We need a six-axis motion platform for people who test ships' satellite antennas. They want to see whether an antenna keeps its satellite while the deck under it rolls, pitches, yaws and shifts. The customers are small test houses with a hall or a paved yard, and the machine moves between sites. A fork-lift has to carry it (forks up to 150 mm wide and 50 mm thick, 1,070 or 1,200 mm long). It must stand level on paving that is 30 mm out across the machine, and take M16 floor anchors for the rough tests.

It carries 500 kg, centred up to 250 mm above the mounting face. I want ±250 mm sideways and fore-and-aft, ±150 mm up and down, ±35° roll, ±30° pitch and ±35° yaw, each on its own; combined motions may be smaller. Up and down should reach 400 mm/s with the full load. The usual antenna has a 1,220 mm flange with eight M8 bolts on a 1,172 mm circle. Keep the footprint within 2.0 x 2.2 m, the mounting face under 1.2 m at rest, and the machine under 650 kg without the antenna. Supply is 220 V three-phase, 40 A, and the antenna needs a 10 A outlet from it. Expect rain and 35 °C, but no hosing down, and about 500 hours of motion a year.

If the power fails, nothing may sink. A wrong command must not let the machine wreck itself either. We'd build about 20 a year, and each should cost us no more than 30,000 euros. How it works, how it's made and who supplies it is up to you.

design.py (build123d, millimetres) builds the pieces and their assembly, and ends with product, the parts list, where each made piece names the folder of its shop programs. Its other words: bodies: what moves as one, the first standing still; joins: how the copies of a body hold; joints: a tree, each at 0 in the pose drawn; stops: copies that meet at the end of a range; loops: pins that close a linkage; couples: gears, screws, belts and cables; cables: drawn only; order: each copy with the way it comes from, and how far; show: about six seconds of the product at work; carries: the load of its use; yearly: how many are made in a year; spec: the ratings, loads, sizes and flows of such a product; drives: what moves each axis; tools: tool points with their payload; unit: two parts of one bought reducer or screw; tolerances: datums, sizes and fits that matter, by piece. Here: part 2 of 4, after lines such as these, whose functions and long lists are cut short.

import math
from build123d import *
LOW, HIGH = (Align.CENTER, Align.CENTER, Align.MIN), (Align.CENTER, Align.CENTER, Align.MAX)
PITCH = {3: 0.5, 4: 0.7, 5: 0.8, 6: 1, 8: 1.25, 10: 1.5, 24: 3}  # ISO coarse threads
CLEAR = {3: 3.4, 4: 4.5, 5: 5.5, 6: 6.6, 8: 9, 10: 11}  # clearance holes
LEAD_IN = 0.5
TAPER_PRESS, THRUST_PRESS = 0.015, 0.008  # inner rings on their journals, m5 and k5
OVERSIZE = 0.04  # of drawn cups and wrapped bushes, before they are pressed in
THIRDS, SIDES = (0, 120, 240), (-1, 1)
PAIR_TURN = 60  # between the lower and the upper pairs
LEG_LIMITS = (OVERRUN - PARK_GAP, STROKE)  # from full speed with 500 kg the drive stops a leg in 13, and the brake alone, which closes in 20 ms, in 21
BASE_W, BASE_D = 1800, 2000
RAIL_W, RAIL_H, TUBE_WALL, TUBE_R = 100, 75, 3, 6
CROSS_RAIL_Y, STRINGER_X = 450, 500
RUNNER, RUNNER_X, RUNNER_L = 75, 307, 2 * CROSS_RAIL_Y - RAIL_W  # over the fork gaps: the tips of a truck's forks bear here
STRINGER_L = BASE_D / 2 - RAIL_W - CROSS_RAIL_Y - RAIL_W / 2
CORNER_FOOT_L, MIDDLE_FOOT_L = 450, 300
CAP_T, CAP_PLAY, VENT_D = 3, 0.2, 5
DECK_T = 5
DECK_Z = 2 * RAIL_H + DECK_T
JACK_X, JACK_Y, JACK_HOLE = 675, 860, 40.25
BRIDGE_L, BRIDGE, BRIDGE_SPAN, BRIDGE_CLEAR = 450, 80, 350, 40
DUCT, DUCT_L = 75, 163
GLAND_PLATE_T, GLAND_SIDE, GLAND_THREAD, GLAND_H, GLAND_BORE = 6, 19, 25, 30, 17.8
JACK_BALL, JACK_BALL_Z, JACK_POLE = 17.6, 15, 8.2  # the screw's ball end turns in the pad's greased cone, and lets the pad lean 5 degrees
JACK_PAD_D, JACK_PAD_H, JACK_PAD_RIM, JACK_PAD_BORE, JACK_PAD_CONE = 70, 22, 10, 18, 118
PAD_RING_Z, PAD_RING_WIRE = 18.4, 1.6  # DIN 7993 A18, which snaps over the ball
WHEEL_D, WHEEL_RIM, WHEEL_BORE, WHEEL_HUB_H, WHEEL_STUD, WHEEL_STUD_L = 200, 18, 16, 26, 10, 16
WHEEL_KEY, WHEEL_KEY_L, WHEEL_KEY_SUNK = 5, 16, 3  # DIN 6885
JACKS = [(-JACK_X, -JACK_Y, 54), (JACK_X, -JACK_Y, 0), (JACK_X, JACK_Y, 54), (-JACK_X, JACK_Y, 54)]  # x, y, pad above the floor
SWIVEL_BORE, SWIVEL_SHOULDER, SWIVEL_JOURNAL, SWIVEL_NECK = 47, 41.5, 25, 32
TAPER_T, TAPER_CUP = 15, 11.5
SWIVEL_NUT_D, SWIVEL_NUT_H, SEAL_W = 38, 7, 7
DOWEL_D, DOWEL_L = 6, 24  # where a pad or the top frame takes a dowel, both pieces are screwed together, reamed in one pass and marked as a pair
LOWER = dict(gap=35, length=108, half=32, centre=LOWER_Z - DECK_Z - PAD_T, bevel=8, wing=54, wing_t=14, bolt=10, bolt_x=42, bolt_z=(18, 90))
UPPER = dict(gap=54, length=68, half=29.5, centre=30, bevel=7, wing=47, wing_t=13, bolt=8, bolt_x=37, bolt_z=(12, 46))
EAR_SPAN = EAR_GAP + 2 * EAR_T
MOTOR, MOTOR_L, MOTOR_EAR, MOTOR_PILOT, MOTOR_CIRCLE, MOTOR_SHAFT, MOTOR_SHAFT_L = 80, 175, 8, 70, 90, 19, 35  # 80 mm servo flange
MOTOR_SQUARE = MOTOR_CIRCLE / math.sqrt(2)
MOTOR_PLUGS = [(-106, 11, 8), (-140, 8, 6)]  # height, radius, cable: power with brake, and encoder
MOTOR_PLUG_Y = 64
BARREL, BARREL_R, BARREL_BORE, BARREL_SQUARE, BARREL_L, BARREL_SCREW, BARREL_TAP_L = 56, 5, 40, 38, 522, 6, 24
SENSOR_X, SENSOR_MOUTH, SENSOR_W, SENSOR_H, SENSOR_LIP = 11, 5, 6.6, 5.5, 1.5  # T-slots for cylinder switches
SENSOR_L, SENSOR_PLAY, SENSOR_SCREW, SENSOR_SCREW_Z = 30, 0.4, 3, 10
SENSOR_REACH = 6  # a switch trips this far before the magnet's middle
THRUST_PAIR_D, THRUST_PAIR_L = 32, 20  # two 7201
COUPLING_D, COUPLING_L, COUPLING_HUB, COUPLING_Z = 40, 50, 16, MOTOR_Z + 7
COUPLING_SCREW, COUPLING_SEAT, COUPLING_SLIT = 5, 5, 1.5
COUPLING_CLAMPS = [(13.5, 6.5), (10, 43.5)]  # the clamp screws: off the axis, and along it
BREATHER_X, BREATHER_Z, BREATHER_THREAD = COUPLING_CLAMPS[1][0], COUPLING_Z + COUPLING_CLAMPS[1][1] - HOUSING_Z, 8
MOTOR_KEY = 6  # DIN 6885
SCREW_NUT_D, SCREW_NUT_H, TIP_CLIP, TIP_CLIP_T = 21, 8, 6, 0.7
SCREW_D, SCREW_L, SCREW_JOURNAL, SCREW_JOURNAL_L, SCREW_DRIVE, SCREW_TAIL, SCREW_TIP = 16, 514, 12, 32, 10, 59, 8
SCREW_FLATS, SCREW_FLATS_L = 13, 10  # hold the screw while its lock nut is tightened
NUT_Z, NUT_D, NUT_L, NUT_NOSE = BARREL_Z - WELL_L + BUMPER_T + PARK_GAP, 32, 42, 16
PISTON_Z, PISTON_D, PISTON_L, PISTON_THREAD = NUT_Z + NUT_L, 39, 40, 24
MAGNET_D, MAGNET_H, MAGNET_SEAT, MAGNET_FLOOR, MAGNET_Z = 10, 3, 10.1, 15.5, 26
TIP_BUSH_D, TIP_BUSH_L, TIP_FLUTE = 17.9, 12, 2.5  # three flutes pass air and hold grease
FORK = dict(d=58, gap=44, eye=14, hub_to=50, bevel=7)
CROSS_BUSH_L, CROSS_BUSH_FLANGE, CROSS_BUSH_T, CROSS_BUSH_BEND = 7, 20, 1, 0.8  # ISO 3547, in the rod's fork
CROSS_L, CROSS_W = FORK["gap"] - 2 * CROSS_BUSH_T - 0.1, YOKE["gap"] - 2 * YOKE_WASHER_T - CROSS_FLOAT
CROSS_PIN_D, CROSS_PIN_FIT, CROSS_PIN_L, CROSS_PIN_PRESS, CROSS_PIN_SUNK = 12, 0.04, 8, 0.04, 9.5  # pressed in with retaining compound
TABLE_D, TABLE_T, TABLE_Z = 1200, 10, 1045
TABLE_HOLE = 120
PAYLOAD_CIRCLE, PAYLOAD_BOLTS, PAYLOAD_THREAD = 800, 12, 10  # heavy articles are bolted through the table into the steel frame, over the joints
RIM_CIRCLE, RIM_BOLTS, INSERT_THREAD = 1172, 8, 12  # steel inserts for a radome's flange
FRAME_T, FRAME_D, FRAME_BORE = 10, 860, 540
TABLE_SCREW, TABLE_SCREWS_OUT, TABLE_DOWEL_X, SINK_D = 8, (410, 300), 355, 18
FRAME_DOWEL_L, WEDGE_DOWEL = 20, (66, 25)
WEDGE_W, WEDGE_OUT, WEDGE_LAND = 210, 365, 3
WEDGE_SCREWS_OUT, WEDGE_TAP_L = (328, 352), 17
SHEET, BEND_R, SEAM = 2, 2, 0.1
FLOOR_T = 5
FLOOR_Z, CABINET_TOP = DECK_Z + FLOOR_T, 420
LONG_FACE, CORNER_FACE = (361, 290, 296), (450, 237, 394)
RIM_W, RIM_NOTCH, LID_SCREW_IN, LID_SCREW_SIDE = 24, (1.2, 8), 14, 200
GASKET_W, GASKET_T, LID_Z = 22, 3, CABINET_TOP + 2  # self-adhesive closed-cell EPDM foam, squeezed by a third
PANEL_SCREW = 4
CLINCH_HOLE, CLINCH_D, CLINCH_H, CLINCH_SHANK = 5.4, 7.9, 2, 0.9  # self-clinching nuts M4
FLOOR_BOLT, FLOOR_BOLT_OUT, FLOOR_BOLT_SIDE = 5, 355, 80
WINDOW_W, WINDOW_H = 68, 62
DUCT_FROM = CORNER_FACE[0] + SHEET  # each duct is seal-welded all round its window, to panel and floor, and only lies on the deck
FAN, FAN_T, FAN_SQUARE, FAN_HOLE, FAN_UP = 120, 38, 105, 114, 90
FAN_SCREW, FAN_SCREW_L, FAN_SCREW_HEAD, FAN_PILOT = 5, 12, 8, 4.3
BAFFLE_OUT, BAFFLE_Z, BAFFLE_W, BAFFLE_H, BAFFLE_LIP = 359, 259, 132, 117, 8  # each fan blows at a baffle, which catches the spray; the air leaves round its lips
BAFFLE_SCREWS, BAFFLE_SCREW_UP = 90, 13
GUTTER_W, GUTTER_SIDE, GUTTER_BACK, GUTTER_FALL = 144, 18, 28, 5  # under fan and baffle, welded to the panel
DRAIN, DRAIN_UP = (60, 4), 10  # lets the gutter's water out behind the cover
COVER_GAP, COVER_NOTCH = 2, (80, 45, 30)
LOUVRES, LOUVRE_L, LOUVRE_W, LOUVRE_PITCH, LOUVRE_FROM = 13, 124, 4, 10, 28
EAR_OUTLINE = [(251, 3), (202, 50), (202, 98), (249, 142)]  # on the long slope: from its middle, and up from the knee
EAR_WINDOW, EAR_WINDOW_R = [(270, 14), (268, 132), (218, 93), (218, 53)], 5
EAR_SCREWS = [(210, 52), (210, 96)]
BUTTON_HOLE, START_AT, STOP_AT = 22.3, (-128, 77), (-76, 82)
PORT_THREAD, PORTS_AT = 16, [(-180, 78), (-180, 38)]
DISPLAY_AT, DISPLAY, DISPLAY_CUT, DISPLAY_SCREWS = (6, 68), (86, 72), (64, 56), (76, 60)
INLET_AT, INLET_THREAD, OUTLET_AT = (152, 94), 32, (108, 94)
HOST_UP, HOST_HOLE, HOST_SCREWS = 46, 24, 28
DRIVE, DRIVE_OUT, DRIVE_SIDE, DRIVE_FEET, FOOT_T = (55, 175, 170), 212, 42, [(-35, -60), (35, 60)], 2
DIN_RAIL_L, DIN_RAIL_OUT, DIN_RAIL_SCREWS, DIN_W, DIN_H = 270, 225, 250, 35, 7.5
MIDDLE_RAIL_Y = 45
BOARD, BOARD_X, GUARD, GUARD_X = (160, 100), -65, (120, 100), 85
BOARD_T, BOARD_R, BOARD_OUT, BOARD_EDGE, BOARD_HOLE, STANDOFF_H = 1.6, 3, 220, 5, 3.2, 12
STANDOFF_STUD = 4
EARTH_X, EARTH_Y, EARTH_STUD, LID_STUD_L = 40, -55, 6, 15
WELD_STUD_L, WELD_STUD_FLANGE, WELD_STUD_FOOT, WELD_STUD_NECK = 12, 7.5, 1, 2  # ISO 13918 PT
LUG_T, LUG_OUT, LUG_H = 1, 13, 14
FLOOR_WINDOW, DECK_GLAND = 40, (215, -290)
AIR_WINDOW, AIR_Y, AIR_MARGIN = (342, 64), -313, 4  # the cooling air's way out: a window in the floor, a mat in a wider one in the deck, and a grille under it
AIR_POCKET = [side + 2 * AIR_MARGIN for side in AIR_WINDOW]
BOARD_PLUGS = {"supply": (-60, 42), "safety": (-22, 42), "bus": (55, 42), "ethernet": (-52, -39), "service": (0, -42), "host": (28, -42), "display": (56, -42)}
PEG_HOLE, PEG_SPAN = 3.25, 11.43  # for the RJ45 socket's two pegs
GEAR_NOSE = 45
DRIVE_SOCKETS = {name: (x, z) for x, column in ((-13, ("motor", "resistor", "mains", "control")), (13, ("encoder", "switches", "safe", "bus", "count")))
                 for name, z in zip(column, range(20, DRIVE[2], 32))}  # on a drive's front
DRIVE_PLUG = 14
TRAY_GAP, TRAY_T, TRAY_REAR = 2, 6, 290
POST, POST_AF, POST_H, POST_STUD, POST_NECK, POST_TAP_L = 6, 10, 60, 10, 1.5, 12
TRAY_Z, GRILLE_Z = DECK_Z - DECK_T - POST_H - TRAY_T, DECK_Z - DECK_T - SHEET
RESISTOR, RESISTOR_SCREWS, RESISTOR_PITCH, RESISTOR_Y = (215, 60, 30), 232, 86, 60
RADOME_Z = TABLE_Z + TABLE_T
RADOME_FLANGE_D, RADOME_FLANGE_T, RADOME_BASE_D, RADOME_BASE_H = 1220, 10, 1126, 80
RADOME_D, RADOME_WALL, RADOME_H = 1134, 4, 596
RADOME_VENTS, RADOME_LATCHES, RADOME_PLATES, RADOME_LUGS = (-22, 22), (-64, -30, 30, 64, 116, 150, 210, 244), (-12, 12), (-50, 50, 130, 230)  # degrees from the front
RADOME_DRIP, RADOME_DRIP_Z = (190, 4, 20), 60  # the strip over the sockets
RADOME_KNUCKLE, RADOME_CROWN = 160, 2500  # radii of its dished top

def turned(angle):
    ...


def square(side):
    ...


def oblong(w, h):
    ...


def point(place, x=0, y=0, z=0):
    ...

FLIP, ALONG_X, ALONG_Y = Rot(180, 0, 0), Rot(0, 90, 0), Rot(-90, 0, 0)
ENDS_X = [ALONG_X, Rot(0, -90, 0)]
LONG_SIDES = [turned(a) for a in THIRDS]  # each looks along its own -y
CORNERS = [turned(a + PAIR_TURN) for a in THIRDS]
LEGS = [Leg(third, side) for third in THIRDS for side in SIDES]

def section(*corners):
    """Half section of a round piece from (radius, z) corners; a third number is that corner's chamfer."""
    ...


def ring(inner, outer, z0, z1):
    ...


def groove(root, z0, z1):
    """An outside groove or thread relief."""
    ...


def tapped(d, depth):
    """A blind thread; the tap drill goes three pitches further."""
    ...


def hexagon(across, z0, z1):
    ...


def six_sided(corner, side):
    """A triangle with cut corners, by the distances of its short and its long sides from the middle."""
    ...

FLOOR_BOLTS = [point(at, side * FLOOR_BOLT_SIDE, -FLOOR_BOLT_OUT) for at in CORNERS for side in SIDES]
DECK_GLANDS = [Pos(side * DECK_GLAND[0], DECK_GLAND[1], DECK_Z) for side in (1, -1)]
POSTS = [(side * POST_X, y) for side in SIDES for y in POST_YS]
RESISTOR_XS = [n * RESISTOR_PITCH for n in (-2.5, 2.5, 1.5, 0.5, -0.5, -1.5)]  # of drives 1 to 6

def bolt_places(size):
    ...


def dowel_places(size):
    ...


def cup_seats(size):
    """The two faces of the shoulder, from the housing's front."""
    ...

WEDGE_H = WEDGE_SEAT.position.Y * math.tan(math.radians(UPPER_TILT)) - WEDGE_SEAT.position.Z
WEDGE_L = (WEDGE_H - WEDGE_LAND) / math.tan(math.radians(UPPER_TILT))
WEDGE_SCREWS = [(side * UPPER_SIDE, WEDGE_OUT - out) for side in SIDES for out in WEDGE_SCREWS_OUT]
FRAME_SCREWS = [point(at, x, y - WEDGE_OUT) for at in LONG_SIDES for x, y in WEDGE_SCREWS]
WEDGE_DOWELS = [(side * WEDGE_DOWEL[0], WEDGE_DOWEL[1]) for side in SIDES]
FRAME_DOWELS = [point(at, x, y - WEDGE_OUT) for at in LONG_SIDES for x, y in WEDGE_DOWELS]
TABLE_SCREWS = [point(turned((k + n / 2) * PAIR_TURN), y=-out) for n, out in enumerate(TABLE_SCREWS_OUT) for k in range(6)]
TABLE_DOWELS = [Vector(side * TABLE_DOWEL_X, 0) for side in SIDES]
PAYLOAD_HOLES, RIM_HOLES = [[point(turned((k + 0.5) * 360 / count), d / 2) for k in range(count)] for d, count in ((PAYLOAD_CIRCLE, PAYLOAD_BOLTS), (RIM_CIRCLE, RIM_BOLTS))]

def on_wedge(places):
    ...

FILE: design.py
def make_wedge():
    with BuildPart() as wedge:
        with BuildSketch(Plane.YZ):
            Polygon((0, 0), (0, -WEDGE_H), (WEDGE_L, -WEDGE_LAND), (WEDGE_L, 0), align=None)
        extrude(amount=WEDGE_W / 2, both=True)
        with Locations(*WEDGE_SCREWS):
            tapped(TABLE_SCREW, WEDGE_TAP_L)
        with Locations(*WEDGE_DOWELS):
            Hole(DOWEL_D / 2, FRAME_DOWEL_L - FRAME_T + 3)
        with Locations(*on_wedge(bolt_places(UPPER)[::2])):
            tapped(UPPER["bolt"], WEDGE_TAP_L)
        with Locations(*on_wedge(bolt_places(UPPER)[1::2])):
            Hole(UPPER["bolt"] / 2)
        with Locations(*on_wedge(dowel_places(UPPER))):
            Hole(DOWEL_D / 2, DOWEL_L - UPPER["wing_t"] + 3)
    return wedge.part


def make_top_frame():
    with BuildPart() as plate:
        revolve(ring(FRAME_BORE, FRAME_D, 0, FRAME_T), Axis.Z)
        with Locations(*[p + Vector(0, 0, FRAME_T) for p in FRAME_SCREWS]):
            CounterSinkHole(CLEAR[TABLE_SCREW] / 2, SINK_D / 2, FRAME_T, 90)
        with Locations(*TABLE_SCREWS):
            Hole(TABLE_SCREW / 2)
        with Locations(*PAYLOAD_HOLES):
            Hole(PAYLOAD_THREAD / 2)
        with Locations(*FRAME_DOWELS, *TABLE_DOWELS):
            Hole(DOWEL_D / 2)
    return plate.part


def make_table():
    with BuildPart() as table:
        revolve(ring(TABLE_HOLE, TABLE_D, 0, TABLE_T), Axis.Z)
        with Locations(*[p + Vector(0, 0, TABLE_T) for p in TABLE_SCREWS]):
            CounterSinkHole(CLEAR[TABLE_SCREW] / 2, SINK_D / 2, TABLE_T, 90)
        for places, d in ((PAYLOAD_HOLES, CLEAR[PAYLOAD_THREAD]), (RIM_HOLES, INSERT_THREAD), (TABLE_DOWELS, DOWEL_D)):
            with Locations(*places):
                Hole(d / 2)
    return table.part


# ---------------------------------------------------------------- cabinet

def lean(face):
    return math.degrees(math.atan2(face[0] - face[2], CABINET_TOP - face[1]))


def wall_plane(face):
    """The inside of a panel's upright part; y runs up from the cabinet's floor and z outward."""
    return Plane(origin=(0, -face[0], FLOOR_Z), x_dir=(1, 0, 0), z_dir=(0, -1, 0))


def slope_plane(face):
    """The inside of a panel's sloping part; y runs up from the knee."""
    return Plane(Pos(0, -face[0], face[1]) * Rot(90 - lean(face), 0, 0))


def setback(angle):
    return BEND_R * math.tan(math.radians(angle / 2))


def out_at(face, z):
    return face[0] - max(z - face[1], 0) * math.tan(math.radians(lean(face)))


def half_width(face, neighbour, z):
    """Where two panels meet at the height z, less the welding gap."""
    return (out_at(neighbour, z) - out_at(face, z) * math.cos(math.radians(PAIR_TURN))) / math.sin(math.radians(PAIR_TURN)) - SEAM


def slope_edge(face, neighbour, up):
    return (half_width(face, neighbour, face[1] + up * math.cos(math.radians(lean(face)))), up)


def slope_up(face, z):
    return (z - face[1]) / math.cos(math.radians(lean(face)))


def both_sides(points):
    return [*points, *[(-x, y) for x, y in reversed(points)]]


def sheet(plane, points):
    with BuildSketch(plane) as flat:
        Polygon(*points, align=None)
    return extrude(flat.sketch, SHEET, dir=plane.z_dir)


def bend(plane, a, b, angle):
    """A bend toward the inside along the edge from a to b, with the sheet to its right. Gives the plane of the next flange."""
    start, end = plane.from_local_coords(a), plane.from_local_coords(b)
    thick, axis = plane.z_dir * SHEET, Axis(end - plane.z_dir * BEND_R, start - end)
    revolve(Face(Wire.make_polygon([start, end, end + thick, start + thick])), axis, angle)
    return Plane(Pos(axis.position) * Location((0, 0, 0), axis.direction, angle) * Pos(-axis.position) * plane.location)


def rim_from(face):
    return slope_up(face, CABINET_TOP - SHEET) - setback(90 - lean(face))


def slope_top(face, neighbour):
    """The last two corners of a slope's edge, which steps back to make room for the neighbour's bend."""
    half, top = slope_edge(face, neighbour, rim_from(face))
    return [slope_edge(face, neighbour, top - RIM_NOTCH[1]), (half - RIM_NOTCH[0], top)]


def fold_rim(face, neighbour):
    """The rims are mitred and welded into one closed seat for the lid's gasket."""
    half, top = slope_top(face, neighbour)[1]
    rim = bend(slope_plane(face), (-half, top), (half, top), 90 - lean(face))
    sheet(rim, both_sides([(half, top), (half - RIM_W * math.tan(math.radians(PAIR_TURN / 2)), top + RIM_W)]))


LONG_SLOPE, CORNER_SLOPE = slope_plane(LONG_FACE), slope_plane(CORNER_FACE)
RIM_FROM = rim_from(LONG_FACE)
EAR_HOLES = [LONG_SLOPE.location * Pos(side * x, y, SHEET) for side in SIDES for x, y in EAR_SCREWS]
LID_HOLES = [Pos(side * LID_SCREW_SIDE, LID_SCREW_IN - LONG_FACE[2], CABINET_TOP) for side in SIDES]
CORNER_LID_HOLE = Pos(0, LID_SCREW_IN - CORNER_FACE[2], CABINET_TOP)
LID_SCREWS = [point(at, hole.position.X, hole.position.Y) for sides, holes in ((LONG_SIDES, LID_HOLES), (CORNERS, [CORNER_LID_HOLE])) for at in sides for hole in holes]
FAN_PLACE = CORNER_SLOPE.location * Pos(0, FAN_UP)
FAN_HOLES = [FAN_PLACE * Pos(x, y, SHEET) for x, y in square(FAN_SQUARE)]
HOST_PLACE = wall_plane(LONG_FACE).location * Pos(0, HOST_UP, SHEET)


def on_panel(at):
    return LONG_SLOPE.location * Pos(*at, SHEET)


FRONT_HOLES = [on_panel(DISPLAY_AT) * Pos(*p) for p in oblong(*DISPLAY_SCREWS)] + [HOST_PLACE * Pos(*p) for p in square(HOST_SCREWS)]


def make_side_panel():
    wall, back = wall_plane(LONG_FACE), setback(lean(LONG_FACE))
    foot, waist, knee = half_width(LONG_FACE, CORNER_FACE, FLOOR_Z), slope_edge(LONG_FACE, CORNER_FACE, back)[0], LONG_FACE[1] - FLOOR_Z - back
    with BuildPart() as panel:
        sheet(wall, both_sides([(foot, 0), (foot, CORNER_FACE[1] - FLOOR_Z), (waist, knee)]))
        bend(wall, (-waist, knee), (waist, knee), lean(LONG_FACE))
        sheet(LONG_SLOPE, both_sides([(waist, back), *slope_top(LONG_FACE, CORNER_FACE)]))
        fold_rim(LONG_FACE, CORNER_FACE)
        with Locations(*EAR_HOLES, *LID_HOLES):
            Hole(CLINCH_HOLE / 2, SHEET)
    return panel.part


def make_front_panel():
    with BuildPart() as panel:
        add(make_side_panel())
        for places, d in (([START_AT, STOP_AT], BUTTON_HOLE), ([*PORTS_AT, OUTLET_AT], PORT_THREAD + 0.3), ([INLET_AT], INLET_THREAD + 0.3)):
            with Locations(*map(on_panel, places)):
                Hole(d / 2, SHEET)
        with BuildSketch(Plane(on_panel(DISPLAY_AT))):
            RectangleRounded(*DISPLAY_CUT, 2)
        extrude(amount=-SHEET, mode=Mode.SUBTRACT)
        with Locations(HOST_PLACE):
            Hole(HOST_HOLE / 2, SHEET)
        with Locations(*FRONT_HOLES):
            Hole(CLINCH_HOLE / 2, SHEET)
    return panel.part


def make_corner_panel():
    wall, back = wall_plane(CORNER_FACE), setback(lean(CORNER_FACE))
    foot, knee = half_width(CORNER_FACE, LONG_FACE, FLOOR_Z), CORNER_FACE[1] - FLOOR_Z - back
    with BuildPart() as panel:
        sheet(wall, both_sides([(WINDOW_W / 2, WINDOW_H), (WINDOW_W / 2, 0), (foot, 0), (foot, knee)]))
        bend(wall, (-foot, knee), (foot, knee), lean(CORNER_FACE))
        sheet(CORNER_SLOPE, both_sides([(foot, back), slope_edge(CORNER_FACE, LONG_FACE, slope_up(CORNER_FACE, LONG_FACE[1])), *slope_top(CORNER_FACE, LONG_FACE)]))
        fold_rim(CORNER_FACE, LONG_FACE)
        with Locations(CORNER_LID_HOLE):
            Hole(CLINCH_HOLE / 2, SHEET)
        with Locations(FAN_PLACE * Pos(0, 0, SHEET)):
            Hole(FAN_HOLE / 2, SHEET)
        with BuildSketch(CORNER_SLOPE):
            with Locations((0, DRAIN_UP + DRAIN[1] / 2)):
                SlotOverall(*DRAIN)
        extrude(amount=SHEET, mode=Mode.SUBTRACT)
        with Locations(*FAN_HOLES):
            CounterSinkHole(CLEAR[FAN_SCREW] / 2, FAN_SCREW_HEAD / 2, SHEET, 90)
    return panel.part


GUTTER_FLOOR = Plane(Pos(point(CORNER_SLOPE.location, y=DRAIN_UP)) * Rot(GUTTER_FALL, 180, 0))  # its wet face; y runs inward from the drain
BAFFLE_FACE = Plane(origin=(0, -BAFFLE_OUT, BAFFLE_Z), x_dir=(-1, 0, 0), z_dir=(0, 1, 0))  # its wet face; y runs up
BAFFLE_HOLES = [BAFFLE_FACE.location * Pos(side * BAFFLE_SCREWS / 2, BAFFLE_SCREW_UP, SHEET) for side in SIDES]


def make_gutter():
    half, fold, rake = GUTTER_W / 2, 90 - GUTTER_FALL, math.tan(math.radians(lean(CORNER_FACE) + GUTTER_FALL))
    front, back = BEND_R * rake + SEAM, (SHEET - BAFFLE_OUT - GUTTER_FLOOR.origin.Y) / math.cos(math.radians(GUTTER_FALL)) - setback(fold)
    with BuildPart() as gutter:
        sheet(GUTTER_FLOOR, both_sides([(half - BEND_R, 0), (half, front), (half, back)]))
        sheet(bend(GUTTER_FLOOR, (-half, back), (half, back), fold), both_sides([(half, back), (half, back + GUTTER_BACK)]))
        for side in SIDES:
            root, top = side * half, side * (half + GUTTER_SIDE)
            sheet(bend(GUTTER_FLOOR, *[(root, back), (root, front)][::side], 90), [(root, front), (top, front + GUTTER_SIDE * rake), (top, back), (root, back)])
        with Locations(*[at * Pos(0, 0, SHEET) for at in BAFFLE_HOLES]):
            Hole(CLEAR[PANEL_SCREW] / 2, SHEET)
    return gutter.part


def make_baffle():
    half = BAFFLE_W / 2
    with BuildPart() as baffle:
        sheet(BAFFLE_FACE, both_sides([(half, 0), (half, BAFFLE_H)]))
        for side in SIDES:
            root, tip = side * half, side * (half + BAFFLE_LIP)
            sheet(bend(BAFFLE_FACE, *[(root, BAFFLE_H), (root, 0)][::side], 90), [(root, 0), (tip, 0), (tip, BAFFLE_H), (root, BAFFLE_H)])
        with Locations(*BAFFLE_HOLES):
            Hole(CLINCH_HOLE / 2, SHEET)
    return baffle.part


COVER_OFF = SHEET + COVER_GAP
COVER_FACE = (CORNER_FACE[0] + COVER_OFF, CORNER_FACE[1], CORNER_FACE[2] + COVER_OFF)
COVER_SLOPE = slope_plane(COVER_FACE)


def make_corner_cover():
    wall, back = wall_plane(COVER_FACE), setback(lean(COVER_FACE))
    foot, knee, inner = half_width(CORNER_FACE, LONG_FACE, FLOOR_Z) + SHEET, COVER_FACE[1] - FLOOR_Z - back, DUCT / 2 + 2
    ear = Plane(turned(PAIR_TURN) * LONG_SLOPE.offset(SHEET).location)  # the outside of the long slope to the right
    angle = ear.z_dir.get_angle(COVER_SLOPE.z_dir)
    crease = COVER_SLOPE.intersect(ear)
    ends = [crease.intersect(Plane(origin=ear.from_local_coords((0, EAR_OUTLINE[k][1])), z_dir=ear.y_dir)) for k in (0, -1)]
    up = (ends[1] - ends[0]).normalized()
    low, high = [tuple(COVER_SLOPE.to_local_coords(p + COVER_SLOPE.z_dir.cross(up) * setback(angle)))[:2] for p in ends]
    roots = [tuple(ear.to_local_coords(p + up.cross(ear.z_dir) * setback(angle)))[:2] for p in ends]
    with BuildPart() as cover:
        sheet(COVER_SLOPE, [(0, back), (foot, back), low, high, (COVER_NOTCH[0], high[1]), (COVER_NOTCH[1], high[1] - COVER_NOTCH[2]), (0, high[1] - COVER_NOTCH[2])])
        sheet(wall, [(inner, 1 - FLOOR_T), (foot, 1 - FLOOR_T), (foot, knee), (inner, knee)])
        bend(wall, (inner, knee), (foot, knee), lean(COVER_FACE))
        bend(COVER_SLOPE, high, low, angle)
        sheet(ear, [roots[0], *[(-x, y) for x, y in EAR_OUTLINE], roots[1]])
        with BuildSketch(ear) as window:
            Polygon(*[(-x, y) for x, y in reversed(EAR_WINDOW)], align=None)
            fillet(window.vertices(), EAR_WINDOW_R)
            with Locations(*[(-x, y) for x, y in EAR_SCREWS]):
                Circle(CLEAR[PANEL_SCREW] / 2)
        extrude(amount=SHEET, mode=Mode.SUBTRACT)
        mirror(about=Plane.YZ)
        with BuildSketch(COVER_SLOPE):
            with Locations(*[(0, LOUVRE_FROM + k * LOUVRE_PITCH) for k in range(LOUVRES)]):
                SlotOverall(LOUVRE_L, LOUVRE_W)
        extrude(amount=SHEET, mode=Mode.SUBTRACT)
    return cover.part


def make_lid():
    with BuildPart() as lid:
        with BuildSketch() as outline:
            Polygon(*six_sided(CORNER_FACE[2] + SHEET, LONG_FACE[2] + SHEET), align=None)
            fillet(outline.vertices(), 3)
            with Locations(*LID_SCREWS):
                Circle(CLEAR[PANEL_SCREW] / 2, mode=Mode.SUBTRACT)
            Circle(EARTH_STUD / 2, mode=Mode.SUBTRACT)  # for the flush head of the earth stud
        extrude(amount=SHEET)
    return lid.part


def make_lid_gasket():
    with BuildPart() as gasket:
        with BuildSketch():
            Polygon(*six_sided(CORNER_FACE[2], LONG_FACE[2]), align=None)
            Polygon(*six_sided(CORNER_FACE[2] - GASKET_W, LONG_FACE[2] - GASKET_W), align=None, mode=Mode.SUBTRACT)
            with Locations(*LID_SCREWS):
                Circle(CLEAR[PANEL_SCREW] / 2, mode=Mode.SUBTRACT)
        extrude(amount=GASKET_T)
    return gasket.part


DRIVE_PLACES = [leg.pad * Pos(-leg.side * DRIVE_SIDE, -DRIVE_OUT, FLOOR_Z) for leg in LEGS]
DIN_PLACES = [at * Pos(0, -DIN_RAIL_OUT, FLOOR_Z) for at in LONG_SIDES[1:]] + [Pos(0, MIDDLE_RAIL_Y, FLOOR_Z)]
BOARD_PLACE, GUARD_PLACE = [Pos(x, -BOARD_OUT, FLOOR_Z + STANDOFF_H) for x in (BOARD_X, GUARD_X)]
WELD_STUDS = [Pos(-EARTH_X, EARTH_Y, FLOOR_Z), Pos(EARTH_X, EARTH_Y, DECK_Z)]
GEAR_HOLES = [at * Pos(*p) for at in DRIVE_PLACES for p in DRIVE_FEET] + [at * Pos(side * DIN_RAIL_SCREWS / 2, 0) for at in DIN_PLACES for side in SIDES]


def board_screws(size):
    return oblong(*[side - 2 * BOARD_EDGE for side in size])


STANDOFF_HOLES = [at * Pos(x, y, -STANDOFF_H) for at, size in ((BOARD_PLACE, BOARD), (GUARD_PLACE, GUARD)) for x, y in board_screws(size)]


def make_cabinet_floor():
    with BuildPart() as floor:
        with BuildSketch():
            Polygon(*six_sided(CORNER_FACE[0] + SHEET, LONG_FACE[0] + SHEET), align=None)
            for places, d in ((FLOOR_BOLTS, CLEAR[FLOOR_BOLT]), ([at.position for at in (WELD_STUDS[1], *DECK_GLANDS)], FLOOR_WINDOW),
                              ([at.position for at in GEAR_HOLES], PANEL_SCREW), ([at.position for at in STANDOFF_HOLES], 3)):
                with Locations(*[(p.X, p.Y) for p in places]):
                    Circle(d / 2, mode=Mode.SUBTRACT)
            with Locations(*POSTS):
                Circle(POST, mode=Mode.SUBTRACT)  # room for the studs of the tray's posts
            with Locations((0, AIR_Y)):
                RectangleRounded(*AIR_WINDOW, AIR_MARGIN, mode=Mode.SUBTRACT)
        extrude(amount=FLOOR_T)
    return floor.part


def bare_board(size):
    with BuildPart() as board:
        with BuildSketch():
            RectangleRounded(*size, BOARD_R)
            with Locations(*board_screws(size)):
                Circle(BOARD_HOLE / 2, mode=Mode.SUBTRACT)
        extrude(amount=BOARD_T)
    return board.part


def make_controller_board():
    with BuildPart() as board:
        add(bare_board(BOARD))
        with Locations(BOARD_PLUGS["ethernet"]):
            with GridLocations(PEG_SPAN, 0, 2, 1):
                Hole(PEG_HOLE / 2)
    return board.part


def make_guard_board():
    return bare_board(GUARD)


# ---------------------------------------------------------------- bought: fasteners

def socket(across, top, depth):
    with BuildSketch(Plane.XY.offset(top)) as key:
        RegularPolygon(across / 2, 6, major_radius=False)
    extrude(key.sketch, -depth, mode=Mode.SUBTRACT)


def make_cap_screw(d, length):
    head, key = {5: (8.5, 4), 6: (10, 5), 8: (13, 6), 10: (16, 8)}[d]
    with BuildPart() as screw:
        revolve(section((0, -length), (d / 2, -length, d / 10), (d / 2, 0), (head / 2, 0), (head / 2, d, d / 12), (0, d)), Axis.Z)
        socket(key, d, 0.55 * d)
    return screw.part


def make_button_screw(d, length):
    head, h, key = {3: (5.7, 1.65, 2), 4: (7.6, 2.2, 2.5), 6: (10.5, 3.3, 4)}[d]
    with BuildPart() as screw:
        revolve(section((0, -length), (d / 2, -length, d / 10), (d / 2, 0), (head / 2, 0), (head / 2, 0.15 * h), (0.4 * head, 0.6 * h), (0.22 * head, h), (0, h)), Axis.Z)
        socket(key, h, 0.6 * h)
    return screw.part


def make_sunk_screw(d, length, head, key):
    with BuildPart() as screw:
        revolve(section((0, -length), (d / 2, -length, d / 10), (d / 2, (d - head) / 2), (head / 2, 0), (0, 0)), Axis.Z)
        socket(key, 0, 0.7 * key)
    return screw.part


def make_set_screw(d, length):
    with BuildPart() as screw:
        revolve(section((0, -length), (d / 2, -length, d / 10), (d / 2, 0), (0, 0)), Axis.Z)
        socket(d / 2, 0, d / 2)
    return screw.part


def make_hex_nut(d, across, h):
    with BuildPart() as nut:
        hexagon(across, 0, h)
        revolve(section((d / 2, 0), (0.49 * across, 0), (0.6 * across, h / 6), (0.6 * across, 5 * h / 6), (0.49 * across, h), (d / 2, h)), Axis.Z, mode=Mode.INTERSECT)
    return nut.part


def make_nyloc_nut(d, across, h, top):
    with BuildPart() as nut:
        add(make_hex_nut(d, across, h))
        revolve(section((d / 2, h), (0.47 * across, h), (0.47 * across, top, 0.07 * across), (d / 2, top)), Axis.Z)
    return nut.part


def make_clinch_nut():
    with BuildPart() as nut:
        revolve(section((PANEL_SCREW / 2, -CLINCH_SHANK), (CLINCH_HOLE / 2, -CLINCH_SHANK), (CLINCH_HOLE / 2, 0), (CLINCH_D / 2, 0), (CLINCH_D / 2, CLINCH_H), (PANEL_SCREW / 2, CLINCH_H)), Axis.Z)
    return nut.part


def make_clinch_stud():
    with BuildPart() as stud:
        revolve(section((0, 0), (EARTH_STUD / 2, 0), (EARTH_STUD / 2, LID_STUD_L, 0.6), (0, LID_STUD_L)), Axis.Z)
    return stud.part

def make_weld_stud():
    with BuildPart() as stud:
        Cylinder(WELD_STUD_FLANGE / 2, WELD_STUD_FOOT, align=LOW)
        chamfer(stud.edges().group_by(Axis.Z)[-1], 0.25 * WELD_STUD_FOOT)
        Cylinder(EARTH_STUD / 2 - 0.33 * PITCH[EARTH_STUD], WELD_STUD_NECK, align=LOW)
        with Locations((0, 0, WELD_STUD_NECK)):
            Cylinder(EARTH_STUD / 2, WELD_STUD_L - WELD_STUD_NECK, align=LOW)
        chamfer(stud.edges().group_by(Axis.Z)[-1], 0.6 * PITCH[EARTH_STUD])
    return stud.part


def make_earth_lug():
    with BuildPart() as terminal:
        with BuildSketch():
            Circle(EARTH_STUD)
            Rectangle(LUG_OUT, 6, align=(Align.MIN, Align.CENTER))
            Circle(EARTH_STUD / 2 + 0.2, mode=Mode.SUBTRACT)
        extrude(amount=LUG_T)
        with Locations((LUG_OUT, 0)):
            Cylinder(3.5, LUG_H, align=LOW)
    return terminal.part


def make_wire_ring():
    with BuildPart() as wire_ring:
        with BuildSketch(Plane.XZ):
            with Locations((JACK_PAD_BORE / 2, 0)):
                Circle(PAD_RING_WIRE / 2)
        revolve(axis=Axis.Z, revolution_arc=340)
    return wire_ring.part


def make_slotted_nut(d, outer, h):
    with BuildPart() as nut:
        revolve(section((d / 2, 0), (outer / 2, 0, h / 3), (outer / 2, h), (d / 2, h)), Axis.Z)
        with PolarLocations(outer / 2, 4):
            Box(4, 4, h, align=LOW, mode=Mode.SUBTRACT)
    return nut.part


def make_washer(inner, outer, t):
    with BuildPart() as washer:
        revolve(ring(inner, outer, 0, t), Axis.Z)
    return washer.part


def make_pin(d, length, lead):
    with BuildPart() as pin:
        revolve(section((0, 0), (d / 2, 0, lead), (d / 2, length, lead), (0, length)), Axis.Z)
    return pin.part


def make_key(w, length):
    with BuildPart() as key:
        with BuildSketch():
            SlotOverall(length, w)
        extrude(amount=w)
    return key.part


def make_clip(inner, outer, t, gap):
    with BuildPart() as clip:
        revolve(ring(inner, outer, 0, t), Axis.Z)
        Box(gap, outer, t, align=(Align.CENTER, Align.MAX, Align.MIN), mode=Mode.SUBTRACT)
    return clip.part


def make_standoff():
    with BuildPart() as standoff:
        hexagon(5.5, 0, STANDOFF_H)
        Cylinder(1.5, STANDOFF_STUD, align=HIGH)
        with Locations((0, 0, STANDOFF_H)):
            Hole(1.5, 7)
    return standoff.part


def make_tray_post():
    with BuildPart() as post:
        Cylinder(0.59 * POST_AF, POST_H, align=LOW)
        chamfer(post.edges().filter_by(GeomType.CIRCLE), 0.08 * POST_AF)
        with BuildSketch():
            RegularPolygon(POST_AF / 2, 6, major_radius=False, rotation=30)
        extrude(amount=POST_H, mode=Mode.INTERSECT)
        with Locations((0, 0, POST_H)):
            Hole(POST / 2, POST_TAP_L)
        Cylinder(POST / 2 - 0.65 * PITCH[POST], POST_NECK, align=HIGH)
        with Locations((0, 0, -POST_NECK)):
            Cylinder(POST / 2, POST_STUD - POST_NECK, align=HIGH)
        chamfer(post.edges().group_by(Axis.Z)[0], 0.6 * PITCH[POST])
    return post.part


# ---------------------------------------------------------------- bought: bearings and seals

CUP_SMALL, CUP_LARGE, CONE_SMALL, CONE_LARGE = 18.7, 22.1, 15.3, 18  # radii of the 32005's outer raceway and of its inner ring's ribs


def make_taper_cup():
    with BuildPart() as cup:
        revolve(section((CUP_SMALL, 0), (SWIVEL_BORE / 2, 0, 0.6), (SWIVEL_BORE / 2, TAPER_CUP), (CUP_LARGE, TAPER_CUP)), Axis.Z)
    return cup.part


def make_taper_cone():
    def race(z):
        return (CUP_SMALL + (CUP_LARGE - CUP_SMALL) * z / TAPER_CUP - 0.04, z)
    bore = SWIVEL_JOURNAL / 2
    with BuildPart() as cone:
        revolve(section((bore, 0), (CONE_SMALL, 0), (CONE_SMALL, 1.8), race(1.8), race(TAPER_CUP), (CONE_LARGE, TAPER_CUP + 1), (CONE_LARGE, TAPER_T), (bore, TAPER_T, 0.6)), Axis.Z)
    return cone.part


def make_lip_seal(shaft, outer, w):
    r, h = shaft / 2, (outer - shaft) / 2
    with BuildPart() as seal:
        revolve(section((r + 0.2 * h, 0), (r + h, 0, 0.4), (r + h, w, 0.4), (r + 0.72 * h, w), (r + 0.72 * h, 0.3 * w), (r + 0.36 * h, 0.3 * w), (r + 0.36 * h, 0.9 * w), (r + 0.2 * h, 0.9 * w), (r, 0.7 * w)), Axis.Z)
    return seal.part


def make_end_cap():
    with BuildPart() as cap:
        revolve(section((0, SEAL_W), (SWIVEL_BORE / 2, SEAL_W, 0.4), (SWIVEL_BORE / 2, 0, 0.4), (SWIVEL_BORE / 2 - 2, 0), (SWIVEL_BORE / 2 - 2, SEAL_W - 2), (0, SEAL_W - 2)), Axis.Z)
    return cap.part


def make_sleeve(inner, outer, length):
    with BuildPart() as sleeve:
        revolve(section((inner / 2, 0, 0.2), (outer / 2, 0, 0.5), (outer / 2, length, 0.5), (inner / 2, length, 0.2)), Axis.Z)
    return sleeve.part


def make_cross_bush():
    outside, end = (FORK["eye"] + OVERSIZE) / 2, CROSS_BUSH_T - CROSS_BUSH_L
    with BuildPart() as bush:
        revolve(section((CROSS_PIN_D / 2, CROSS_BUSH_T), (CROSS_BUSH_FLANGE / 2, CROSS_BUSH_T), (CROSS_BUSH_FLANGE / 2, 0), (outside, 0), (outside, end, 0.3), (CROSS_PIN_D / 2, end)), Axis.Z)
        for level, r in ((-2, CROSS_BUSH_BEND), (-1, CROSS_BUSH_BEND + CROSS_BUSH_T)):
            faces = bush.faces().filter_by(Plane.XY).sort_by(Axis.Z)
            fillet(faces[level].edges().sort_by(SortBy.RADIUS)[0], r)
    return bush.part


RACE_R, BALL_R, RACE_SHOULDERS = 11, 2.8, (9.2, 13)
RACE_ZS = (THRUST_PAIR_L / 4, 3 * THRUST_PAIR_L / 4)


def ball_rows(play):
    with BuildSketch(Plane.XZ) as rows:
        with Locations(*[(RACE_R, z) for z in RACE_ZS]):
            RegularPolygon(BALL_R + play, 6)
    return rows.sketch


def make_thrust_outer():
    with BuildPart() as outer:
        add(make_sleeve(2 * RACE_SHOULDERS[1], THRUST_PAIR_D, THRUST_PAIR_L))
        revolve(ball_rows(0.03), Axis.Z, mode=Mode.SUBTRACT)
    return outer.part


def make_thrust_inner():
    with BuildPart() as inner:
        add(make_sleeve(SCREW_JOURNAL - THRUST_PRESS, 2 * RACE_SHOULDERS[0], THRUST_PAIR_L))
        revolve(ball_rows(0), Axis.Z)
    return inner.part


# ---------------------------------------------------------------- bought: drive

ROTOR_D, ROTOR_FROM, ROTOR_TO, MOTOR_PILOT_H = 44, -96, -24, 3
TIP_CLIP_Z = SCREW_L + TIP_BUSH_L + 0.05
CLAMP_SEATS = [Pos(x, COUPLING_SEAT, z) * ALONG_Y for x, z in COUPLING_CLAMPS]


def make_servo_motor():
    cover = 26
    with BuildPart() as motor:
        with BuildSketch():
            RectangleRounded(MOTOR, MOTOR, 4)
            with Locations(*square(MOTOR_SQUARE)):
                Circle(CLEAR[BARREL_SCREW] / 2, mode=Mode.SUBTRACT)
        extrude(amount=-MOTOR_EAR)
        with BuildSketch(Plane.XY.offset(-MOTOR_EAR)):
            Rectangle(MOTOR, MOTOR)
            with Locations(*square(MOTOR)):
                RectangleRounded(29, 29, 6, mode=Mode.SUBTRACT)
        extrude(amount=MOTOR_EAR + cover - MOTOR_L)
        with BuildSketch(Plane.XY.offset(cover - MOTOR_L)):
            RegularPolygon(MOTOR / 2 - 3, 8, major_radius=False, rotation=22.5)
        extrude(amount=-cover)
        Cylinder(MOTOR_PILOT / 2 - 0.02, MOTOR_PILOT_H, align=LOW)
        for z, r, cable in MOTOR_PLUGS:
            with Locations(Pos(0, MOTOR / 2 - 4, z) * ALONG_Y):
                Cylinder(r, MOTOR_PLUG_Y - MOTOR / 2 - 3, align=LOW)
                Cylinder(cable / 2 + 2, MOTOR_PLUG_Y - MOTOR / 2 + 4, align=LOW)
        revolve(section((0, ROTOR_FROM - 20.1), (MOTOR_SHAFT / 2 + 0.04, ROTOR_FROM - 20.1), (MOTOR_SHAFT / 2 + 0.04, ROTOR_FROM - 0.1), (ROTOR_D / 2 + 0.5, ROTOR_FROM - 0.1),
                        (ROTOR_D / 2 + 0.5, ROTOR_TO + 0.1), (MOTOR_SHAFT / 2 + 0.04, ROTOR_TO + 0.1), (MOTOR_SHAFT / 2 + 0.04, MOTOR_PILOT_H), (0, MOTOR_PILOT_H)), Axis.Z, mode=Mode.SUBTRACT)
    return motor.part


def make_motor_rotor():
    with BuildPart() as rotor:
        revolve(section((0, ROTOR_FROM - 20), (MOTOR_SHAFT / 2, ROTOR_FROM - 20), (MOTOR_SHAFT / 2, ROTOR_FROM), (ROTOR_D / 2, ROTOR_FROM), (ROTOR_D / 2, ROTOR_TO),
                        (MOTOR_SHAFT / 2, ROTOR_TO), (MOTOR_SHAFT / 2, MOTOR_SHAFT_L, LEAD_IN), (0, MOTOR_SHAFT_L)), Axis.Z)
        with BuildSketch(Plane.XZ):
            with Locations((0, MOTOR_SHAFT_L - 14.5)):
                SlotOverall(25, MOTOR_KEY, rotation=90)
        extrude(amount=MOTOR_SHAFT / 2 + 2.5)
    return rotor.part


def make_coupling():
    hub, r = COUPLING_HUB, COUPLING_D / 2
    folds = [(r - 1 if k % 2 else r - 5, hub + k * (COUPLING_L - 2 * hub) / 8) for k in range(9)]
    with BuildPart() as coupling:
        revolve(section((MOTOR_SHAFT / 2, 0, LEAD_IN), (r, 0, LEAD_IN), (r, hub), *folds, (r, COUPLING_L - hub), (r, COUPLING_L, LEAD_IN), (SCREW_DRIVE / 2, COUPLING_L, LEAD_IN),
                        (SCREW_DRIVE / 2, COUPLING_L - hub), (r - 6, COUPLING_L - hub), (r - 6, hub), (MOTOR_SHAFT / 2, hub)), Axis.Z)
        Box(MOTOR_KEY, MOTOR_SHAFT / 2 + 2.8, hub, align=(Align.CENTER, Align.MAX, Align.MIN), mode=Mode.SUBTRACT)
        with Locations(Pos(), Pos(0, 0, COUPLING_L) * FLIP):  # each hub is slit along the bore and half way across
            Box(r, COUPLING_SLIT, hub - 2, align=(Align.MIN, Align.CENTER, Align.MIN), mode=Mode.SUBTRACT)
            with Locations((0, 0, hub - 2)):
                Box(r, 2 * r, 1, align=(Align.MIN, Align.CENTER, Align.MAX), mode=Mode.SUBTRACT)
        with Locations(*CLAMP_SEATS):
            Hole(COUPLING_SCREW / 2)
            Hole(CLEAR[COUPLING_SCREW] / 2, COUPLING_SEAT)
            Cylinder(4.5, r, align=LOW, mode=Mode.SUBTRACT)
    return coupling.part


def make_ball_screw():
    tip = SCREW_TIP / 2 - 0.02
    with BuildPart() as screw:
        revolve(section((0, -SCREW_TAIL), (SCREW_DRIVE / 2, -SCREW_TAIL, LEAD_IN), (SCREW_DRIVE / 2, -SCREW_JOURNAL_L), (SCREW_JOURNAL / 2, -SCREW_JOURNAL_L, LEAD_IN), (SCREW_JOURNAL / 2, 0),
                        (SCREW_D / 2, 0), (SCREW_D / 2, SCREW_L, 0.8), (tip, SCREW_L), (tip, TIP_CLIP_Z + 3, LEAD_IN), (0, TIP_CLIP_Z + 3)), Axis.Z)
        groove(TIP_CLIP, TIP_CLIP_Z, TIP_CLIP_Z + TIP_CLIP_T + 0.05)
        with Locations((0, 0, SCREW_L)):
            with GridLocations(SCREW_FLATS + SCREW_D, 0, 2, 1):
                Box(SCREW_D, SCREW_D, SCREW_FLATS_L, align=HIGH, mode=Mode.SUBTRACT)
    return screw.part


def make_ball_nut():
    bore = SCREW_D / 2 + 0.2
    with BuildPart() as nut:
        revolve(section((bore, 0), (NUT_D / 2, 0, LEAD_IN), (NUT_D / 2, NUT_L), (PISTON_THREAD / 2, NUT_L), (PISTON_THREAD / 2, NUT_L + NUT_NOSE, 1), (bore, NUT_L + NUT_NOSE)), Axis.Z)
    return nut.part


def make_limit_switch():
    """Its set screw bears on the slot's floor and lifts its shoulders against the lips."""
    below = (Align.CENTER, Align.MAX, Align.CENTER)
    with BuildPart() as switch:
        Box(SENSOR_MOUTH - SENSOR_PLAY, SENSOR_LIP, SENSOR_L, align=below)
        with Locations((0, -SENSOR_LIP, 0)):
            Box(SENSOR_W - SENSOR_PLAY, SENSOR_H - SENSOR_LIP - SENSOR_PLAY, SENSOR_L, align=below)
        with Locations(Pos(0, 0, SENSOR_SCREW_Z) * ALONG_Y):
            Hole(SENSOR_SCREW / 2)
    return switch.part


def make_breather():
    with BuildPart() as breather:
        revolve(section((0, -6), (BREATHER_THREAD / 2, -6, LEAD_IN), (BREATHER_THREAD / 2, 6, 1.5), (0, 6)), Axis.Z)
        hexagon(11, 0, 4)
    return breather.part


def make_handwheel():
    r, hub, top = WHEEL_D / 2, 19, WHEEL_HUB_H + 6
    with BuildPart() as wheel:
        revolve(section((hub - 1, WHEEL_HUB_H - 12), (r - WHEEL_RIM + 3, top - 12), (r - WHEEL_RIM + 3, top - 3), (hub - 1, WHEEL_HUB_H - 3)), Axis.Z)
        with BuildSketch() as windows:
            Circle(r - WHEEL_RIM)
            Circle(hub + 9, mode=Mode.SUBTRACT)
            with PolarLocations(r / 2, 3):
                Rectangle(r, 20, mode=Mode.SUBTRACT)
            fillet(windows.vertices(), 12)
        extrude(amount=top, mode=Mode.SUBTRACT)
        with BuildSketch(Plane.XZ):
            with Locations((r - WHEEL_RIM / 2, top - WHEEL_RIM / 2)):
                RectangleRounded(WHEEL_RIM - 0.4, WHEEL_RIM, 5)
        revolve(axis=Axis.Z)
        revolve(section((WHEEL_BORE / 2, 0, LEAD_IN), (hub, 0, 2), (hub, WHEEL_HUB_H, 2), (WHEEL_BORE / 2, WHEEL_HUB_H)), Axis.Z)
        Box(WHEEL_BORE / 2 + 2.3, WHEEL_KEY, WHEEL_HUB_H, align=(Align.MIN, Align.CENTER, Align.MIN), mode=Mode.SUBTRACT)
    return wheel.part


# ---------------------------------------------------------------- bought: electrics

def make_gland():
    with BuildPart() as gland:
        revolve(section((0, -9), (GLAND_THREAD / 2, -9, 1), (GLAND_THREAD / 2, 12), (14.5, 12), (14.5, GLAND_H, 4), (0, GLAND_H)), Axis.Z)
        hexagon(30, 0, 7)
        hexagon(30, 12, 22)
        Hole(GLAND_BORE / 2)
    return gland.part


def make_servo_drive():
    w, length, h = DRIVE
    with BuildPart() as drive:
        Box(w, length, h, align=LOW)
        with Locations((w / 2, 20, 10)):
            with GridLocations(0, 12, 1, 10):
                Box(24, 8, h, align=LOW, mode=Mode.SUBTRACT)  # the heat sink's fins
        with Locations(*DRIVE_FEET):
            Box(15, 24, FOOT_T, align=LOW)
            Hole(CLEAR[PANEL_SCREW] / 2)
        with Locations(*[(x, -length / 2, z) for x, z in DRIVE_SOCKETS.values()]):
            Box(22, 2 * DRIVE_PLUG, 26)
    return drive.part


def make_braking_resistor():
    length, w, h = RESISTOR
    with BuildPart() as resistor:
        Box(length, w, h, align=LOW)
        Box(RESISTOR_SCREWS + 14, w, FOOT_T, align=LOW)
        with GridLocations(RESISTOR_SCREWS, 0, 2, 1):
            Hole(CLEAR[PANEL_SCREW] / 2)
    return resistor.part


def make_din_rail():
    web = 27 / 2
    with BuildPart() as rail:
        with BuildSketch(Plane.YZ):
            Polygon(*both_sides([(web, 0), (web, DIN_H - 1), (DIN_W / 2, DIN_H - 1), (DIN_W / 2, DIN_H), (web - 1, DIN_H), (web - 1, 1)]), align=None)
        extrude(amount=DIN_RAIL_L / 2, both=True)
        with GridLocations(DIN_RAIL_SCREWS, 0, 2, 1):
            Hole(CLEAR[PANEL_SCREW] / 2)
    return rail.part


def terminal_height(h):
    return DIN_H + min(h - 6, 0.65 * h + 8)


def make_rail_gear(w, length, h):
    edge, shoulder, claw = DIN_W / 2, terminal_height(h), 3
    with BuildPart() as gear:
        with BuildSketch(Plane.YZ):
            Polygon(*both_sides([(edge, DIN_H), (edge, DIN_H - 1), (edge - 0.6, DIN_H - 1), (edge, claw), (edge + 2, claw), (edge + 2, DIN_H), (length / 2, DIN_H), (length / 2, shoulder), (GEAR_NOSE / 2, shoulder), (GEAR_NOSE / 2, DIN_H + h)]), align=None)
        extrude(amount=w / 2, both=True)
    return gear.part


def make_fan():
    """The air comes in through the guard and leaves past the struts, at z = 0."""
    hub = 21
    with BuildPart() as fan:
        with BuildSketch():
            RectangleRounded(FAN, FAN, 6)
            Circle(FAN_HOLE / 2, mode=Mode.SUBTRACT)
            with Locations(*square(FAN_SQUARE)):
                Circle(FAN_PILOT / 2, mode=Mode.SUBTRACT)
        extrude(amount=FAN_T)
        Cylinder(hub, FAN_T - 2, align=LOW)
        with PolarLocations(0, 2):
            Box(FAN_HOLE + 2, 5, 3, align=LOW)
        with Locations(*[turned(k * 360 / 7) * Pos((hub + FAN_HOLE / 2) / 2 - 4, 0, FAN_T / 2 + 1) * Rot(35, 0, 0) for k in range(7)]):
            Box(FAN_HOLE / 2 - hub + 2, 24, 1.5)
        with BuildSketch(Plane.XY.offset(FAN_T)):
            with GridLocations(0, 12, 1, 9):
                Rectangle(FAN, 1.5)
            Circle(FAN_HOLE / 2 + 1, mode=Mode.INTERSECT)
        extrude(amount=-1.2)
    return fan.part


def make_filter_mat():
    """As fitted: it lies in the panel's hole, lightly squeezed between fan and cover"""
    with BuildPart() as mat:
        Cylinder(FAN_HOLE / 2, CORNER_SLOPE.to_local_coords(COVER_SLOPE.origin).Z, align=LOW)
    return mat.part


def make_outlet_mat():
    """It lies on the grille, with its rim under the cabinet's floor, and keeps splashes and insects out"""
    with BuildPart() as mat:
        with BuildSketch():
            RectangleRounded(*AIR_POCKET, AIR_MARGIN)
        extrude(amount=DECK_T)
    return mat.part


BUTTON_D, BUTTON_BARREL, BUTTON_DEPTH = 22, 14, 47


def button_operator(*head):
    with BuildPart() as operator:
        revolve(section((0, -BUTTON_BARREL), (BUTTON_D / 2, -BUTTON_BARREL, LEAD_IN), (BUTTON_D / 2, 0), (14.75, 0), (14.75, 11, 1), *head), Axis.Z)
    return operator.part


def make_stop_button():
    return button_operator((10, 11), (10, 22), (20, 22), (20, 35, 3), (12, 38), (0, 39))


def make_start_button():
    return button_operator((11.25, 11), (11.25, 12.5, LEAD_IN), (0, 12.5))


def make_contact_block():
    with BuildPart() as block:
        with Locations((0, 0, -SHEET)):
            Cylinder(14.5, BUTTON_BARREL, align=HIGH)
            Hole(BUTTON_D / 2, BUTTON_BARREL - SHEET + 1)
        with Locations((0, 0, -SHEET - BUTTON_BARREL)):
            Box(20, 38, BUTTON_DEPTH - SHEET - BUTTON_BARREL, align=HIGH)
    return block.part


PORT_TAIL, PORT_PLUG_L, HOST_PLUG_L = 14, 48, 52


def make_port():
    with BuildPart() as port:
        revolve(section((0, -PORT_TAIL), (PORT_THREAD / 2, -PORT_TAIL, LEAD_IN), (PORT_THREAD / 2, 0), (11, 0), (11, 5, 1), (6, 5), (6, -4), (0, -4)), Axis.Z)
    return port.part


def make_port_plug():
    with BuildPart() as plug:
        revolve(section((0, -3), (6, -3, LEAD_IN), (6, 5), (7.5, 5), (7.5, 34), (4.5, PORT_PLUG_L), (0, PORT_PLUG_L)), Axis.Z)
    return plug.part


INLET = dict(d=44, stand=34, below=62, above=78, thread=INLET_THREAD)
OUTLET = dict(d=24, stand=20, below=26, above=56, thread=PORT_THREAD)


def make_power_connector(size):
    """An angled panel connector with its mate in it; the cable leaves forward from an elbow at the top."""
    r, below, above = size["d"] / 2, size["below"], size["above"]
    with BuildPart() as barrel:
        revolve(section((0, -below), (0.85 * r, -below, 0.4 * r), (0.85 * r, -0.2 * below), (r, -0.2 * below), (r, 0.25 * above), (0.6 * r, 0.8 * above), (0.5 * r, 0.8 * above), (0.5 * r, above, 2), (0, above)), Axis.Z)
    with BuildPart() as connector:
        revolve(section((0, -PORT_TAIL), (size["thread"] / 2, -PORT_TAIL, LEAD_IN), (size["thread"] / 2, 0), (size["thread"] / 2 + 3, 0), (size["thread"] / 2 + 3, 4), (0.7 * r, 4), (0.7 * r, size["stand"]), (0, size["stand"])), Axis.Z)
        add(Pos(0, 0, size["stand"]) * ALONG_Y * barrel.part)
    return connector.part


FRONT_FLANGE_T, DISPLAY_DEPTH = 3, 22


def make_host_connector():
    with BuildPart() as host:
        with BuildSketch():
            RectangleRounded(HOST_SCREWS + 9, HOST_SCREWS + 9, 4)
            with Locations(*square(HOST_SCREWS)):
                Circle(CLEAR[PANEL_SCREW] / 2, mode=Mode.SUBTRACT)
        extrude(amount=FRONT_FLANGE_T)
        revolve(section((0, -PORT_TAIL), (HOST_HOLE / 2 - 0.2, -PORT_TAIL, LEAD_IN), (HOST_HOLE / 2 - 0.2, 8), (13.5, 8), (13.5, 22, 1), (10, 22), (7, HOST_PLUG_L), (0, HOST_PLUG_L)), Axis.Z)
    return host.part


def make_display():
    with BuildPart() as display:
        with BuildSketch():
            RectangleRounded(*DISPLAY, 4)
            with Locations(*oblong(*DISPLAY_SCREWS)):
                Circle(CLEAR[PANEL_SCREW] / 2, mode=Mode.SUBTRACT)
        extrude(amount=FRONT_FLANGE_T)
        with BuildSketch():
            RectangleRounded(DISPLAY_CUT[0] - 1, DISPLAY_CUT[1] - 1, 2)
        extrude(amount=-DISPLAY_DEPTH)
        with Locations((0, 0, FRONT_FLANGE_T)):
            Box(DISPLAY_CUT[0] - 8, DISPLAY_CUT[1] - 12, 1, align=HIGH, mode=Mode.SUBTRACT)
    return display.part


# ---------------------------------------------------------------- the antenna under test

def dished(inset):
    """The radome's outline, so far inside its skin."""
    r, base = RADOME_D / 2 - inset, RADOME_BASE_D / 2 - inset
    slope = math.asin((RADOME_D / 2 - RADOME_KNUCKLE) / (RADOME_CROWN - RADOME_KNUCKLE))
    with BuildSketch(Plane.XZ) as half:
        with BuildLine():
            crown = JernArc((0, RADOME_H - inset), (1, 0), RADOME_CROWN - inset, -math.degrees(slope))
            knuckle = JernArc(crown @ 1, crown % 1, RADOME_KNUCKLE - inset, math.degrees(slope) - 90)
            Polyline(knuckle @ 1, (r, RADOME_BASE_H + inset), (base, RADOME_BASE_H + inset), (base, RADOME_FLANGE_T), (0, RADOME_FLANGE_T), crown @ 0)
        make_face()
    return half.sketch


def make_radome():
    base = RADOME_BASE_D / 2
    with BuildPart() as radome:
        revolve(dished(0), Axis.Z)
        revolve(dished(RADOME_WALL), Axis.Z, mode=Mode.SUBTRACT)
        revolve(ring(TABLE_HOLE, RADOME_FLANGE_D, 0, RADOME_FLANGE_T), Axis.Z)
        with Locations(*RIM_HOLES):
            Hole(CLEAR[TABLE_SCREW] / 2)
        with Locations(*[turned(a) * Pos(0, 3 - base, RADOME_FLANGE_T) for a in RADOME_LUGS]):
            Box(90, 34, 30, align=(Align.CENTER, Align.MAX, Align.MIN))
    return radome.part


def on_radome(angle, z, d=RADOME_BASE_D):
    return turned(angle) * Pos(0, -d / 2, RADOME_Z + z) * Rot(90, 0, 0)


def make_radome_vent():
    with BuildPart() as vent:
        revolve(section((0, 0), (28, 0), (28, 8, 2), (0, 10)), Axis.Z)
    return vent.part


def make_radome_block(w, h, t):
    with BuildPart() as block:
        Box(w, h, t, align=LOW)
        chamfer(block.edges().filter_by(Axis.Z), min(w, h) / 8)
    return block.part


def make_radome_socket():
    with BuildPart() as plug:
        revolve(section((0, 0), (17, 0), (17, 4), (11, 4), (11, 24, 2), (0, 24)), Axis.Z)
    return plug.part


def make_radome_drip():
    w, h, t = RADOME_DRIP
    with BuildPart() as drip:
        Box(w, h, 2 * t)
        with Locations(Pos(0, 0, -RADOME_BASE_D / 2) * ALONG_Y):
            Hole(RADOME_BASE_D / 2)
    return drip.part


# ---------------------------------------------------------------- where the copies stand

def up(z):
    return Pos(0, 0, z)


def corners(side, z, turn=Rot()):
    return [Pos(x, y, z) * turn for x, y in square(side)]


def each(frames, *places):
    return [at * place for at in frames for place in places]


def copies(piece, places):
    return [at * piece for at in places]


def tube_ends(length):
    return each(HALF_TURNS, Pos(length / 2 - CAP_T, 0, 0) * turned(90) * TO_FRONT)


def on_wing(size, places, sunk=0):
    return [Pos(x, size["centre"] - size["wing_t"] + sunk, z) * TO_FRONT for x, z in places]


def in_swivels(place):
    return [at * place(size) for at, size in SWIVELS]


HALF_TURNS, TO_FRONT = [turned(0), turned(180)], Rot(90, 0, 0)
FRONT_RAILS = each(HALF_TURNS, Pos(0, (RAIL_W - BASE_D) / 2, 1.5 * RAIL_H))
SIDE_RAILS = each(HALF_TURNS, Pos((RAIL_W - BASE_W) / 2, 0, 1.5 * RAIL_H) * turned(90))
CROSS_RAILS = each(HALF_TURNS, Pos(0, -CROSS_RAIL_Y, 1.5 * RAIL_H))
STRINGER = Pos(0, -(RAIL_W + STRINGER_L) / 2) * turned(90)
STRINGERS = each(CROSS_RAILS, *[Pos(side * STRINGER_X, 0) * STRINGER for side in SIDES]) + [CROSS_RAILS[1] * STRINGER]  # the fifth carries the rear joint pad
RUNNERS = [Pos(side * RUNNER_X, 0, 1.5 * RAIL_H) * turned(90) for side in (1, -1)]
CORNER_FEET = each(FRONT_RAILS, *[Pos(side * JACK_X, 0, -RAIL_H) for side in SIDES])
MIDDLE_FEET = each(FRONT_RAILS + SIDE_RAILS, up(-RAIL_H))
RAIL_CAPS = each(FRONT_RAILS, *tube_ends(BASE_W)) + each(CORNER_FEET, *tube_ends(CORNER_FOOT_L)) + each(MIDDLE_FEET, *tube_ends(MIDDLE_FOOT_L))
BRIDGES = [Pos(x, y, DECK_Z + BRIDGE / 2) for x, y, _ in JACKS]
JACK_SCREWS = [Pos(x, y, lift + JACK_BALL_Z) for x, y, lift in JACKS]
GLAND_PLATES = each(CORNERS, Pos(0, -DUCT_FROM - DUCT_L, DECK_Z + DUCT / 2) * TO_FRONT)
CYLINDERS, EYES, FORKS, YOKES, CROSSES, LOWERS, UPPERS = [[getattr(leg, name) for leg in LEGS] for name in ("cylinder", "eye", "fork", "yoke", "cross", "lower", "upper")]
SWIVELS = [(at, LOWER) for at in LOWERS] + [(at, UPPER) for at in UPPERS]
TAPERS = [at * up(z) * facing for at, size in SWIVELS for z, facing in zip(cup_seats(size), (FLIP, Rot()))]
PINS = each(CYLINDERS, ALONG_X * up(-EAR_SPAN / 2))
CROSS_ARMS = each(FORKS, *[end * up(CROSS_L / 2) for end in ENDS_X])
YOKE_EYES = each(YOKES, *ENDS_X)
SWITCHES = [Pos(side * SENSOR_X, BARREL / 2, PISTON_Z + MAGNET_Z + limit + side * SENSOR_REACH) for side, limit in zip(SIDES, LEG_LIMITS)]
FANS = each(CORNERS, FAN_PLACE * up(-FAN_T))  # all three blow in; the air leaves through the floor, and over the braking resistors
RESISTORS = [Pos(x, RESISTOR_Y, TRAY_Z + TRAY_T) * turned(90) for x in RESISTOR_XS]
TRAY_POSTS = [Pos(x, y, DECK_Z - DECK_T) * FLIP for x, y in POSTS]
